**Kick-off: processor cooler for our 2U server**

Our 2U rack server moves to a 125 W processor, which the present cooler can't hold at full load. We need a heat pipe heat sink that sits on the processor and is cooled by the air that the chassis fans already push from front to back.

**What it must do**
- Carry 125 W and keep the processor's lid below 80 °C, with 7 l/s of air arriving at 35 °C.
- Survive a 50 g shock in transit, fitted in the server, without folding over.

**What it must fit**
- Socket LGA1200: four sprung M3 shoulder screws on a 75 x 75 mm square, each in a 6 mm hole. Together they press with 222 N. The screws come with the socket's mounting kit.
- Lid: 32 x 32 mm. The face on it must be flat within 0.05 mm, for a thin film of grease.
- Height: the chassis leaves 70 mm above the lid.
- Room: 130 mm along the air, 115 mm across it.
- Some customers add a 60 x 60 x 25 mm fan. It has to go inside the same room and height, with free air on both faces.
- A technician must reach the four screws from above with a long driver, up to 9 mm thick, with the sink in place.

**Mass and money**
- 450 g at most, as it hangs on the board.
- 20,000 a year, at a works cost of 15 euros or less.

**Who makes it**
A sheet-metal stamping shop. Its progressive dies hold five stations at most, and it can't make heat pipes, so those are bought.

## Design

**What the brief comes down to**

- Air: 125 W into 7 l/s warms it by 125 / (1.15 x 1005 x 0.007) = 15 K. To hold the lid at 80 °C, the sink may take 45 K / 125 W = 0.36 K/W.
- Mounting: 222 N, or 55.5 N at each corner, always on.
- Shock: 50 g on whatever stands above the base.
- Height: every millimetre under the fins is lost to the fins.

**Layout: fins on both sides of the chip**

1. *Four U pipes, heated in the middle.* I count on about 40 W from a 6 mm pipe. Four carry 31 W each; three would have to carry 42 W.
2. *Two stacks with a gap, not one block.* A pipe needs a bend radius of 18 mm, three diameters. With a flat run across the lid, the legs end up 36.5 mm or more from the centre. Fins over the centre would be farthest from any leg, so that is where the fan goes. The gap is 42 mm, which leaves 8.5 mm on each side of a 25 mm fan. Concave edges add nearly 3 mm in front of the blades.
3. *Unequal stacks.* Two stacks 47 mm deep would make 42 + 94 = 136 mm, over the 130 allowed. I make one 47 and the other 27 mm deep, 116 in all; two of 37 would fill the same room. The deep one stands upstream, in the coolest air.
4. *Closer fins in the shallow stack.* The large stack has 23 fins at 2.48 mm, the small one 27 at 2.10 mm. Drag goes roughly with depth over gap squared: 47 / 2.08² = 10.9 and 27 / 1.70² = 9.3, so the closer fins don't choke the air.

**Keeping the screw load out of the grooves**

5. *Two plates instead of one.* The obvious base is one plate with the pipes let into it. The springs bend it across the grooves, where only the floor is left. With even pressure from the lid, the moment at the middle is 111 N x (37.5 - 8) = 3,275 N mm. A floor 33 mm wide and 1 mm thick would see 595 MPa. So a plain plate above the pipes takes the load, and a grooved plate below them takes the heat.
6. *Base plate: aluminium 5052-H32, 4 mm.* Over its 1 mm pocket it is 3 mm thick: 3,275 / (33 x 3² / 6) = 66 MPa, against a yield of 193. In copper it would weigh 168 g instead of 50, which takes the sink to about 463 g and misses the mass limit. The cost aim also speaks for copper only where the heat needs it.
7. *Contact plate: copper, 34 x 50 x 5.1 mm.* It covers the lid and leaves 1 mm under the grooves. The ribs between the grooves are 0.9 mm at their thinnest, and with the ends of the plate they carry the base plate.

**Pipes that also hold up the stacks**

8. *Flat in the grooves, round in the fins.* Pressed to 7.2 x 4 mm, the four pipes span the lid at a pitch of 8.5 mm, and save 2 mm of height over round ones.
9. *Wall 0.5 mm.* The stacks stand on the pipes alone. Four flats in soft copper fold at about 4 x 11.8 mm³ x 70 MPa = 3,300 N mm. I estimate 2,500 N mm at 50 g. A 0.3 mm wall would fold at about 2,150.
10. *Splayed by 20°.* This spreads the legs over the fins, to 13 and 25 mm either side of the middle. Two pipe shapes, each used twice, make up the set.

**The 70 mm**

11. The budget over the lid is 8.1 mm of plates, 6.5 mm of free space, 54.5 mm of stack and 0.8 mm for the top fin and its locks: 69.9 mm.
12. *Fins start inside the bends.* To start where the legs are straight, the stacks would lose another 6.5 mm. Instead, the two lowest fins of each stack have holes drawn out by 1.2 mm toward the bend.
13. *Top fins turned over.* Their collars point down. Pointing up, even a 0.6 mm collar would end at 70.1 mm.

**Fifty fins that hold each other**

14. *Zipped, not spaced by collars.* The shop can draw a collar 2.5 thicknesses high, 1 mm on a 0.4 mm fin, which is too short to set the pitch. So flanges at the ends do it. They also close the gaps into ducts, apart from short openings at the steps. Noses on the flanges pass windows in the next fin and are folded over its plate.
15. *Soldered to the pipes.* Each collar has 0.1 mm of room round a full, upright pipe and a 2.5 mm lobe that breaks through it, so that paste can be laid on the pipe after the stack is on. Tin-bismuth melts at 138 °C, well above the lid and well below the 250 °C that the pipes bear.
16. *Tool holes of 11 mm* in every fin, in line with the screws.

The large fins step back at their ends, and the lower twelve reach farther at one corner than the rest. The small fins have a recess in the outer edge.

**Making**

- Fins: aluminium 1050-H14, one strip thickness. A million a year pays for dies. Five stations can't do it all, so a second, sizing die sets the collars and flanges and cuts lobes and windows. Then 5 µm of nickel, so that solder wets. Where two flanges share a corner of the flat strip, one stops 4 mm short of it and the other 1.5 mm.
- Base plate: pierced and blanked, pocket and threads in one set-up, tumbled, nickel plated. Inside corners are round.
- Contact plate: blanked from copper strip, faced, grooved with a stock bull-nose cutter, tumbled. It keeps 0.2 mm of stock on the chip face.
- Bought: the heat pipes, with sintered wick and water. Screws, fan and fan bracket are kits; the base has four M3 threads for the bracket, and the fins have notches for it.

**Assembly**

1. Zip each stack from its top fin down.
2. Test the pipes. Paste the grooves and lay the pipes in, filling tips to alternate sides.
3. Lower the pasted base plate over the legs. They measure 56 mm across and its cut-outs open to 61. Clamp the plates.
4. Slide on the large stack, then the small one. The bends catch them; the fixture sets height and level.
5. Lay paste down the lobes and reflow at 160 to 180 °C, lobes uppermost.
6. Fly-cut the chip face, which removes any distortion from soldering.

**Check against the brief**

| Target | Verdict |
|---|---|
| 125 W, lid below 80 °C | To be tested; I estimate 0.26 K/W, or 68 °C |
| 50 g shock | To be tested; 2,500 N mm estimated, folding at 3,300, but yield begins at about 2,600. The estimate is static: the stack's swing on its pipes is still to be worked out for the transit pulse, and if that brings it near folding, the stacks need a brace to the base |
| Screws on 75 x 75 mm, 6 mm holes | Met |
| 222 N | Met: 66 MPa in the base plate; 222 / (3 x 0.9 x 32) = 2.6 MPa in the ribs, even without the ends |
| Flat within 0.05 mm | To be tested after fly-cutting; the solder's creep is still to be worked out |
| 70 mm over the lid | To be tested on every unit: 69.9 as drawn, which leaves only 0.1 mm for the scatter of the parts and the grease. Before release I must add up the tolerances, and shorten the stacks and pipes to suit |
| 130 x 115 mm | Met, 116 x 101, from the base plate's near edge to the far flanges |
| 60 x 60 x 25 mm fan | Met: 42 mm gap, 61.8 mm from base to top |
| 9 mm driver | Met, 11 mm holes down to the base |
| 450 g | Met, about 345 |
| 15 euros | Not costed; served by the aluminium base, one fin strip and two pipe shapes |

**Trade-offs, accepted and open**

- The stacks must not be leant on: 2,600 / 67 mm = 39 N at the top begins to bend the pipes. Whether the technicians can keep to that is an open question to the buyer; if not, the stacks need a guard.
- If the solder relaxed fully, the chip face might arch by about 0.05 mm, the whole flatness allowance. This one I can't accept yet: the solder's creep under the lasting 222 N, at working heat, has to be worked out, and the base plate made stiffer if the face won't stay flat.
- The recess halves one collar in each small fin, so that leg has about half the seam.
- The lowest fins have wide, partly filled joints, and the two topmost of each stack meet only the two blunt pipe ends, as the filling tips are too narrow.
- Seven kinds of fin cost tooling.

design.py (build123d, millimetres) builds the pieces and their assembly, and ends with product, the parts list, where each made piece names the folder of its shop programs. Its other words: bodies: what moves as one, the first standing still; joins: how the copies of a body hold; order: each copy with the way it comes from, and how far; set: formed after fitting; prop: only held or worked on; part_of: the larger machine; yearly: how many are made in a year; spec: the ratings, loads, sizes and flows of such a product; tools: tool points with their payload.

FILE: design.py
"""Dual-tower heat pipe heat sink for a 2U server: two stacks of zipper fins on four U pipes. Air runs along x."""
from math import copysign, cos, pi, radians, sin, tan

from build123d import *


# Socket LGA115x / LGA1200; four sprung screws and a 60 mm fan for the gap are a separate kit
SOCKET_PITCH, MOUNT_D = 75, 6
WATTS, MOUNT_NEWTONS = 125, 222
CHIP_SIDE, CHIP_BOARD, LID_SIDE, LID_R, CHIP_H = 37.5, 1.2, 32, 1, 4.5

# Base plate: it carries the mounting load, and presses the contact plate on the chip
BASE_L, BASE_W, BASE_T, BASE_R = 90, 94, 4, 3
WAIST = 33  # between the two cut-outs in which the pipes rise
THROAT, MOUTH, FLARE_END, FLARE_R = 45, 61, 33, 5  # a cut-out widens from its throat to its mouth
FAN_THREAD, FAN_PITCH = 3, (28, 84)  # M3 for the fan bracket
POCKET_DEPTH, POCKET_PLAY = 1, 0.1  # locates the contact plate

# Contact plate: the pipes lie in its grooves, and its ribs and ends bear on the base plate
CONTACT_L, CONTACT_W, CONTACT_R, FLOOR = 34, 50, 5, 1
GROOVE_PITCH, GROOVE_R, GROOVE_PLAY = 8.5, 2.3, (0.4, 0.1)  # the play across and in height takes a flattened pipe's scatter

# Heat pipes
PIPE_D, SPLAY = 6, 20
PIPE_R = 3 * PIPE_D  # the tightest bend that the wick bears
FLAT_W, FLAT_T, SWELL = 7.2, 4, 0.6  # flat in the grooves, round again after this share of the upward bend
PIPE_WALL = 0.5  # the pipes alone carry the stacks
INNER_LEG, OUTER_LEG = (36.5, 13), (42.5, 25)
TIP_D, TIP_L, CONE_L, END_R = 3.2, 1.5, 2, 0.8

# Fins, stamped and zipped into two stacks of one height
FIN_T, BEND_R = 0.4, 0.4
STACK_GAP, STACK_H = 6.5, 54.5
FOLD = FIN_T + BEND_R  # a flange stands so far outside the flat plate
SEAT = 0.1  # and reaches so far up the bend of the next fin, on which it bears
LARGE_COUNT, SMALL_COUNT = 22, 26
LARGE_PITCH, SMALL_PITCH = STACK_H / LARGE_COUNT, STACK_H / SMALL_COUNT
LOWER_COUNT = 12  # so many large fins fill the far corner
FEET, RELIEF = 2, 1.2  # the lowest fins have collars so much longer, which seat the stack on the pipes' bends

# Edges of the flat plates
INNER, NEAR = 21, -45  # beside the fan gap, and at the near end
NOTCH_FROM, NOTCH_TO, NOTCH_DEPTH = 27, 34.5, 1.5  # for the fan bracket
HOLLOW_APEX, HOLLOW_R = 5.3, 130  # room for the fan's blades
LARGE_OUT, LARGE_FAR = -68, 53.5
NEAR_STEP, FAR_STEP, UPPER_STEP = (-46.5, -36.5), (-60, 31.5), (-42, 43.5)  # inside corners of the large stack
SMALL_OUT, SMALL_FAR = 48, 50
RECESS_X, RECESS_Y = 42.5, (1, 4.5, 29, 33.5)  # the small stack's recess, which halves one collar
EDGE_R, NICK_R, SLOPE_R, FLANGE_R = 1, 0.3, 3, 0.5
INSET, STEP_INSET = 1.5, 4  # of a flange from a corner, and from a step at which two flanges come out of the same flat

# Holes in the fins
TOOL_D = 11  # lets a driver down to the socket's screws
LOBE_W, LOBE_REACH = 2.5, 4.7  # the lobe breaks through each collar, so that its bead of solder paste lies on the pipe
SOLDER = 0.1  # between pipe and collar
COLLAR_D, COLLAR_R = PIPE_D + 2 * SOLDER, 0.2
COLLAR_H, TOP_COLLAR_H = 1, 0.6

# Zipper locks: each nose passes the window of the next fin and is folded over its plate
NOSE_W, NOSE_TIP, HOOK, LOCK_PLAY = 3, 1.2, 0.7, 0.1
NOSE_R = FIN_T - SEAT
NOSE_SHOULDER = SEAT + pi / 2 * (NOSE_R + FIN_T / 2)
STEP_LOCKS, NEAR_LOCKS, FAR_LOCKS, SMALL_LOCKS = (-59,), (-42, -28), (-38, -26.5), (25, 43.5)

# Heights
GROOVE_W, GROOVE_DEPTH = FLAT_W + GROOVE_PLAY[0], FLAT_T + GROOVE_PLAY[1]
CONTACT_T = FLOOR + GROOVE_DEPTH
PIPE_Z = CHIP_H + FLOOR + GROOVE_DEPTH / 2
BASE_Z = CHIP_H + CONTACT_T - POCKET_DEPTH
STACK_Z = BASE_Z + BASE_T + STACK_GAP
LARGE_Z = [STACK_Z + i * LARGE_PITCH for i in range(LARGE_COUNT)]
SMALL_Z = [STACK_Z + i * SMALL_PITCH for i in range(SMALL_COUNT)]
TOP_Z = STACK_Z + STACK_H
PIPE_H = TOP_Z + 2 * FIN_T - PIPE_Z

MOUNT_HOLES = [(i * SOCKET_PITCH / 2, j * SOCKET_PITCH / 2) for i in (-1, 1) for j in (-1, 1)]
FAN_HOLES = [(i * FAN_PITCH[0] / 2, j * FAN_PITCH[1] / 2) for i in (-1, 1) for j in (-1, 1)]
INNER_RUN, OUTER_RUN = (GROOVE_PITCH / 2, INNER_LEG), (1.5 * GROOVE_PITCH, OUTER_LEG)
SPLAY_WAY = Vector(cos(radians(SPLAY)), sin(radians(SPLAY)))

# Outlines run anticlockwise, as corners (x, y, radius)
BASE_EAR = [(WAIST / 2, THROAT / 2, FLARE_R), (FLARE_END, MOUTH / 2, FLARE_R), (BASE_L / 2, MOUTH / 2, BASE_R), (BASE_L / 2, BASE_W / 2, BASE_R)]
BASE_SIDE = [(x, -y, r) for x, y, r in BASE_EAR[::-1]] + BASE_EAR
BASE_OUTLINE = BASE_SIDE + [(-x, -y, r) for x, y, r in BASE_SIDE]

NOTCH = [(INNER, NOTCH_TO, NICK_R), (INNER + NOTCH_DEPTH, NOTCH_TO, NICK_R), (INNER + NOTCH_DEPTH, NOTCH_FROM, NICK_R), (INNER, NOTCH_FROM, NICK_R)]
FAN_EDGE = [*NOTCH, (INNER + HOLLOW_APEX, 0, HOLLOW_R), *[(x, -y, r) for x, y, r in NOTCH[::-1]]]
RECESS = [(SMALL_OUT, RECESS_Y[0], SLOPE_R), (RECESS_X, RECESS_Y[1], SLOPE_R), (RECESS_X, RECESS_Y[2], NICK_R), (SMALL_OUT, RECESS_Y[3], EDGE_R)]
SMALL_OUTLINE = [(INNER, NEAR, EDGE_R), (SMALL_OUT, NEAR, EDGE_R), *RECESS, (SMALL_OUT, SMALL_FAR, EDGE_R), (INNER, SMALL_FAR, EDGE_R), *FAN_EDGE]
LARGE_BODY = [
    (*FAR_STEP, NICK_R), (LARGE_OUT, FAR_STEP[1], EDGE_R), (LARGE_OUT, NEAR_STEP[1], EDGE_R), (*NEAR_STEP, NICK_R), (NEAR_STEP[0], NEAR, NICK_R),
    (-INNER, NEAR, EDGE_R), *[(-x, -y, r) for x, y, r in FAN_EDGE], (-INNER, LARGE_FAR, EDGE_R)]
LOWER_OUTLINE = [*LARGE_BODY, (FAR_STEP[0], LARGE_FAR, EDGE_R)]
UPPER_OUTLINE = [*LARGE_BODY, (UPPER_STEP[0], LARGE_FAR, NICK_R), (*UPPER_STEP, NICK_R), (FAR_STEP[0], UPPER_STEP[1], EDGE_R)]

# Flanges: (start, end, the x of each lock)
SMALL_FLANGES = [
    ((INNER + INSET, NEAR), (SMALL_OUT - INSET, NEAR), SMALL_LOCKS),
    ((SMALL_OUT - INSET, SMALL_FAR), (INNER + INSET, SMALL_FAR), SMALL_LOCKS)]
NEAR_FLANGES = [
    ((LARGE_OUT + INSET, NEAR_STEP[1]), (NEAR_STEP[0] - STEP_INSET, NEAR_STEP[1]), STEP_LOCKS),
    ((NEAR_STEP[0], NEAR_STEP[1] - INSET), (NEAR_STEP[0], NEAR + NICK_R), ()),
    ((NEAR_STEP[0] + NICK_R, NEAR), (-INNER - INSET, NEAR), NEAR_LOCKS)]
LOWER_FLANGES = [*NEAR_FLANGES, ((-INNER - INSET, LARGE_FAR), (FAR_STEP[0] + INSET, LARGE_FAR), FAR_LOCKS)]
UPPER_FLANGES = [
    *NEAR_FLANGES,
    ((-INNER - INSET, LARGE_FAR), (UPPER_STEP[0] + NICK_R, LARGE_FAR), FAR_LOCKS),
    ((UPPER_STEP[0], LARGE_FAR - NICK_R), (UPPER_STEP[0], UPPER_STEP[1] + INSET), ()),
    ((UPPER_STEP[0] - STEP_INSET, UPPER_STEP[1]), (FAR_STEP[0] + INSET, UPPER_STEP[1]), ())]

# Kinds of fin: (outline, flanges, side of the gap)
LOWER = (LOWER_OUTLINE, LOWER_FLANGES, -1)
UPPER = (UPPER_OUTLINE, UPPER_FLANGES, -1)
SMALL = (SMALL_OUTLINE, SMALL_FLANGES, 1)


def legs(side):
    return [(side * x, j * y) for x, y in (INNER_LEG, OUTER_LEG) for j in (-1, 1)]


def tool_holes(side):
    return [(x, y) for x, y in MOUNT_HOLES if x * side > 0]


def gable(play):
    """Corners of a nose before it is folded; with play, of its window."""
    half, tip, shoulder = NOSE_W / 2 + play, NOSE_TIP / 2 + play, NOSE_SHOULDER + play
    return [(-half, 0), (half, 0), (half, shoulder), (tip, shoulder + HOOK), (-tip, shoulder + HOOK), (-half, shoulder)]


def along(start, end, locks):
    """A flange's own frame (x along the edge, y into the plate), its length, and its locks from the start."""
    way = Vector(end) - Vector(start)
    return Location(Plane(Vector(start), x_dir=way, z_dir=(0, 0, 1))), way.length, [abs(x - start[0]) for x in locks]


def rounded(corners):
    with BuildSketch() as shape:
        Polygon(*[(x, y) for x, y, r in corners], align=None)
        for x, y, r in corners:
            fillet(shape.vertices().sort_by_distance((x, y, 0))[0], r)
    return shape.sketch


def bores(side, relief, wall=0):
    """The collars' bores, or with a wall their outsides; a relief draws each out toward its pipe's bend."""
    with BuildSketch() as shape:
        for x, y in legs(side):
            if relief:
                inward = Vector(-side * SPLAY_WAY.X, -copysign(SPLAY_WAY.Y, y))
                SlotCenterPoint(Vector(x, y) + inward * relief / 2, (x, y), COLLAR_D + 2 * wall)
            else:
                with Locations((x, y)):
                    Circle(COLLAR_D / 2 + wall)
    return shape.sketch


def rims(part, z):
    """The edges of all that stands on, or passes through, the flat face at this height."""
    face = part.faces().filter_by(Plane.XY).filter_by_position(Axis.Z, z - 0.01, z + 0.01).sort_by(SortBy.AREA)[-1]
    return face.inner_wires().edges()


def knee(groove, leg):
    """The x at which a pipe begins to splay toward its leg."""
    return leg[0] - (leg[1] - groove) / tan(radians(SPLAY)) - PIPE_R * tan(radians(SPLAY / 2))


def flat_run(groove, leg):
    """Half the middle line of a pipe's flat run."""
    with BuildLine() as run:
        straight = Line((0, groove), (knee(groove, leg), groove))
        splay = JernArc(straight @ 1, (1, 0), PIPE_R, SPLAY)
        Line(splay @ 1, Vector(leg) - SPLAY_WAY * PIPE_R)
    return run.wire()


def make_groove(groove, leg):
    with BuildPart() as cut:
        with BuildSketch(Plane.YZ):
            with Locations((groove, 0)):
                RectangleRounded(GROOVE_W, 2 * GROOVE_DEPTH, GROOVE_R)
        sweep(path=flat_run(groove, leg))
        mirror(about=Plane.YZ)
        mirror(about=Plane.XZ)
    return cut.part


def make_base_plate():
    with BuildPart() as base:
        extrude(rounded(BASE_OUTLINE), amount=BASE_T)
        with BuildSketch():
            RectangleRounded(CONTACT_L + 2 * POCKET_PLAY, CONTACT_W + 2 * POCKET_PLAY, CONTACT_R + POCKET_PLAY)
        extrude(amount=POCKET_DEPTH, mode=Mode.SUBTRACT)
        with Locations(MOUNT_HOLES):
            Hole(MOUNT_D / 2)
        with Locations(FAN_HOLES):
            Hole(FAN_THREAD / 2)
    return base.part


def make_contact_plate():
    with BuildPart() as plate:
        with BuildSketch():
            RectangleRounded(CONTACT_L, CONTACT_W, CONTACT_R)
        extrude(amount=CONTACT_T)
        with Locations((0, 0, CONTACT_T)):
            add([make_groove(*INNER_RUN), make_groove(*OUTER_RUN)], mode=Mode.SUBTRACT)
    return plate.part


def make_flange(length, locks, pitch, folded):
    """A flange that sets the pitch, with a window and a nose at each lock."""
    with BuildPart() as flange:
        with BuildSketch(Plane.XZ):
            Rectangle(length, FIN_T, align=Align.MIN)
        revolve(axis=Axis((0, 0, FOLD), (-1, 0, 0)), revolution_arc=90)
        extrude(flange.faces().sort_by(Axis.Z)[-1], amount=pitch + SEAT - FOLD)
        fillet(flange.edges().filter_by(Axis.Y).group_by(Axis.Z)[-1], FLANGE_R)
        for x in locks:
            with BuildSketch(Plane.XZ):
                with Locations((x, 0)):
                    Polygon(*gable(LOCK_PLAY), align=None)
            extrude(amount=FOLD, mode=Mode.SUBTRACT)
            if folded:
                with BuildSketch(Plane.XY.offset(pitch + SEAT)):
                    with Locations((x, -BEND_R)):
                        Rectangle(NOSE_W, FIN_T, align=(Align.CENTER, Align.MAX))
                revolve(axis=Axis((0, NOSE_R - BEND_R, pitch + SEAT), (-1, 0, 0)), revolution_arc=90)
                with BuildSketch(Plane.XY.offset(pitch + FIN_T)):
                    with Locations((x, NOSE_R - BEND_R - NOSE_SHOULDER)):
                        Polygon(*gable(0)[2:], align=None)
            else:
                with BuildSketch(Plane.XZ.offset(BEND_R)):
                    with Locations((x, pitch)):
                        Polygon(*gable(0), align=None)
            extrude(amount=FIN_T)
    return flange.part


def make_plate(outline, side, height, relief=0):
    """A fin's plate: a collar is drawn round each leg, then the outline and the lobes are cut through the collars."""
    with BuildPart() as plate:
        with BuildSketch():
            add([rounded(outline), bores(side, relief, 3 * FIN_T)])
        extrude(amount=FIN_T)
        extrude(bores(side, relief, FIN_T), amount=FIN_T + height)
        fillet(rims(plate, FIN_T), COLLAR_R)
        extrude(bores(side, relief), amount=FIN_T + height, mode=Mode.SUBTRACT)
        fillet(rims(plate, 0), COLLAR_R + FIN_T)
        with BuildSketch():
            add(rounded(outline))
            with Locations([(x, y + LOBE_REACH / 2) for x, y in legs(side)]):
                SlotCenterToCenter(LOBE_REACH, LOBE_W, rotation=90, mode=Mode.SUBTRACT)
        extrude(amount=FIN_T + height, mode=Mode.INTERSECT)
        with Locations(tool_holes(side)):
            Hole(TOOL_D / 2)
    return plate.part


def make_fin(outline, flanges, side, pitch, relief=0, folded=True):
    with BuildPart() as fin:
        add(make_plate(outline, side, COLLAR_H, relief))
        for flange in flanges:
            place, length, locks = along(*flange)
            add(place * make_flange(length, locks, pitch, folded))
    return fin.part


def make_top_fin(outline, flanges, side):
    """The last fin: its collars point down, and its coined lips lie on the flanges below, whose noses are folded over it."""
    plate = mirror(make_plate(outline, side, TOP_COLLAR_H), about=Plane.XY.offset(FIN_T / 2))
    with BuildPart() as fin:
        add(plate)
        with BuildSketch(Plane.XY.offset(SEAT)):
            for flange in flanges:
                place, length, locks = along(*flange)
                with Locations(place):
                    Rectangle(length, FOLD, align=(Align.MIN, Align.MAX))
                    for x in locks:
                        with Locations((x, 0)):
                            Rectangle(NOSE_W + 2 * LOCK_PLAY, FOLD, align=(Align.CENTER, Align.MAX), mode=Mode.SUBTRACT)
        extrude(amount=FIN_T - SEAT)
    return fin.part


def make_large_foot_fin():
    return make_fin(*LOWER, LARGE_PITCH, RELIEF)


def make_lower_fin():
    return make_fin(*LOWER, LARGE_PITCH)


def make_upper_fin():
    return make_fin(*UPPER, LARGE_PITCH)


def make_small_foot_fin():
    return make_fin(*SMALL, SMALL_PITCH, RELIEF)


def make_small_fin():
    return make_fin(*SMALL, SMALL_PITCH)


def make_large_top_fin():
    return make_top_fin(*UPPER)


def make_small_top_fin():
    return make_top_fin(*SMALL)


def make_leg(tipped):
    """The upright end of a pipe: blunt, or drawn down to its filling tip, which ends flush with the top fin."""
    top = PIPE_H - FIN_T if tipped else PIPE_H
    end = [(PIPE_D / 2, top - TIP_L - CONE_L), (TIP_D / 2, top - TIP_L), (TIP_D / 2, top)] if tipped else [(PIPE_D / 2, top)]
    with BuildPart() as leg:
        with BuildSketch(Plane.XZ):
            Polygon((0, PIPE_R), (PIPE_D / 2, PIPE_R), *end, (0, top), align=None)
        revolve(axis=Axis.Z)
        fillet(leg.edges().group_by(Axis.Z)[-1], END_R)
    return leg.part


def make_pipe(groove, leg, tip_side):
    """A U pipe about the middle of its flat run; each half splays, and swells to the round tube as it bends up."""
    run = flat_run(groove, leg)
    rise = Edge.make_tangent_arc(run @ 1, SPLAY_WAY, (*leg, PIPE_R))
    across = Vector(-SPLAY_WAY.Y, SPLAY_WAY.X)
    with BuildPart() as pipe:
        with BuildSketch(Plane.YZ):
            with Locations((groove, 0)):
                SlotOverall(FLAT_W, FLAT_T)
        sweep(path=run)
        with BuildSketch(Plane(rise @ 0, across, rise % 0)):
            SlotOverall(FLAT_W, FLAT_T)
        with BuildSketch(Plane(rise @ SWELL, across, rise % SWELL)) as tube:
            Circle(PIPE_D / 2)
        sweep(path=rise.trim(0, SWELL), multisection=True)
        sweep(tube.sketch, path=rise.trim(SWELL, 1))
        mirror(about=Plane.YZ)
        for side in (-1, 1):
            add(Pos(side * leg[0], leg[1]) * make_leg(side == tip_side))
    return pipe.part


def make_inner_pipe():
    return make_pipe(*INNER_RUN, 1)


def make_outer_pipe():
    return make_pipe(*OUTER_RUN, -1)


def make_processor():
    with BuildPart() as chip:
        with BuildSketch():
            Rectangle(CHIP_SIDE, CHIP_SIDE)
        extrude(amount=CHIP_BOARD)
        with BuildSketch():
            RectangleRounded(LID_SIDE, LID_SIDE, LID_R)
        extrude(amount=CHIP_H)
    return chip.part


if __name__ == "__main__":
    large_foot_fin, lower_fin, upper_fin = make_large_foot_fin(), make_lower_fin(), make_upper_fin()
    small_foot_fin, small_fin = make_small_foot_fin(), make_small_fin()
    inner_pipe, outer_pipe = make_inner_pipe(), make_outer_pipe()
    assembly = Compound(children=[
        Location((0, 0, BASE_Z)) * make_base_plate(),  # Base plate-1
        Location((0, 0, CHIP_H)) * make_contact_plate(),  # Contact plate-1
        *[Location((0, 0, PIPE_Z), (0, 0, turn)) * inner_pipe for turn in (0, 180)],  # Inner heat pipe
        *[Location((0, 0, PIPE_Z), (0, 0, turn)) * outer_pipe for turn in (0, 180)],  # Outer heat pipe
        *[Location((0, 0, z)) * large_foot_fin for z in LARGE_Z[:FEET]],  # Large foot fin
        *[Location((0, 0, z)) * lower_fin for z in LARGE_Z[FEET:LOWER_COUNT]],  # Lower fin
        *[Location((0, 0, z)) * upper_fin for z in LARGE_Z[LOWER_COUNT:]],  # Upper fin
        Location((0, 0, TOP_Z)) * make_large_top_fin(),  # Large top fin-1
        *[Location((0, 0, z)) * small_foot_fin for z in SMALL_Z[:FEET]],  # Small foot fin
        *[Location((0, 0, z)) * small_fin for z in SMALL_Z[FEET:]],  # Small fin
        Location((0, 0, TOP_Z)) * make_small_top_fin(),  # Small top fin-1
        Location((0, 0, 0)) * make_processor(),  # Processor-1
    ])


def copies(name, count):
    return [f"{name}-{i + 1}" for i in range(count)]


PIPES = copies("Inner heat pipe", 2) + copies("Outer heat pipe", 2)
LARGE_STACK = [*copies("Large foot fin", FEET), *copies("Lower fin", LOWER_COUNT - FEET), *copies("Upper fin", LARGE_COUNT - LOWER_COUNT), "Large top fin-1"]
SMALL_STACK = [*copies("Small foot fin", FEET), *copies("Small fin", SMALL_COUNT - FEET), "Small top fin-1"]
FIN = {"material": "aluminium 1050-H14", "finish": "nickel"}
PIPE = {"material": "copper", "finish": "copper"}


def zipped(name, stack):
    """A stack is built from its top fin down: each fin comes from below, and its noses are folded over the one before."""
    return {"group": name, "steps": [{"put": [stack[-1]]}, *[{"put": [fin], "from": [0, 0, -1], "travel": 6} for fin in stack[-2::-1]]]}


product = {
    "name": "Dual-tower heat pipe heat sink for a 2U server",
    "yearly": 20000,
    "pieces": {
        "Base plate": {"folder": "base_plate", "material": "aluminium 5052-H32", "finish": "nickel"},
        "Contact plate": {"folder": "contact_plate", "material": "copper", "finish": "copper"},
        "Large foot fin": {"folder": "large_foot_fin", **FIN, "set": True},
        "Lower fin": {"folder": "lower_fin", **FIN, "set": True},
        "Upper fin": {"folder": "upper_fin", **FIN, "set": True},
        "Small foot fin": {"folder": "small_foot_fin", **FIN, "set": True},
        "Small fin": {"folder": "small_fin", **FIN, "set": True},
        "Large top fin": {"folder": "large_top_fin", **FIN},
        "Small top fin": {"folder": "small_top_fin", **FIN},
        "Inner heat pipe": {"bought": f"heat pipe 6 x 195, wall {PIPE_WALL}, sintered wick, water", **PIPE, "grams": 22},
        "Outer heat pipe": {"bought": f"heat pipe 6 x 208, wall {PIPE_WALL}, sintered wick, water", **PIPE, "grams": 24},
        "Processor": {"bought": f"processor LGA1200 {WATTS} W", "finish": "nickel", "grams": 28, "prop": True},
    },
    "bodies": {"frame": ["Base plate-1"]},
    # Tin-bismuth paste on copper and on the nickel plating, reflowed in one pass; the chip face is fly-cut afterwards
    "joins": [
        ["Contact plate-1", "Base plate-1", "solder"],
        *[[pipe, plate, "solder"] for pipe in PIPES for plate in ("Contact plate-1", "Base plate-1")],
        *[[fin, pipe, "solder"] for fin in LARGE_STACK[:-2] + SMALL_STACK[:-2] for pipe in PIPES],
        # The two topmost fins of a stack meet only the blunt legs
        *[[fin, pipe, "solder"] for fin in LARGE_STACK[-2:] for pipe in ("Inner heat pipe-1", "Outer heat pipe-2")],
        *[[fin, pipe, "solder"] for fin in SMALL_STACK[-2:] for pipe in ("Inner heat pipe-2", "Outer heat pipe-1")],
        *[[fin, above, "stake"] for stack in (LARGE_STACK, SMALL_STACK) for fin, above in zip(stack, stack[1:])],  # the noses are folded over in the press, not peened
        ["Contact plate-1", "Processor-1", "rests"],  # in service the kit's springs press it on a film of grease
    ],
    "order": [
        zipped("large stack", LARGE_STACK),
        zipped("small stack", SMALL_STACK),
        {"group": "sink", "steps": [
            {"put": ["Contact plate-1"]},
            {"put": PIPES, "from": [0, 0, 1], "travel": 10},
            {"put": ["Base plate-1"], "from": [0, 0, 1], "travel": 75},
            {"put": ["@large stack"], "from": [0, 0, 1], "travel": 65},
            {"put": ["@small stack"], "from": [0, 0, 1], "travel": 65}]},
        {"put": ["Processor-1"]},
        {"put": ["@sink"], "from": [0, 0, 1], "travel": 10},
    ],

    "part_of": "2U server",
    "spec": {
        "size": [116, 101, 70], "grams": 345, "watts": WATTS,
        "mates": [["Base plate-1", f"holes {SOCKET_PITCH}"]],
        "swap": {"pull": [0, 0, 1], "grip": "Large top fin-1", "tools": True},  # the kit's screws are undone, and the whole stack is gripped by its closed ends
        "air": {"in": [-1, 0, 0], "watts": WATTS, "rise": 15, "m_s": 1.3},  # the server's fans and duct drive 7 l/s through the stacks
        "loads": [{"on": "Base plate-1", "newtons": MOUNT_NEWTONS / 4, "way": [0, 0, -1], "at": [x, y, BASE_Z + BASE_T]} for x, y in MOUNT_HOLES],
    },
}
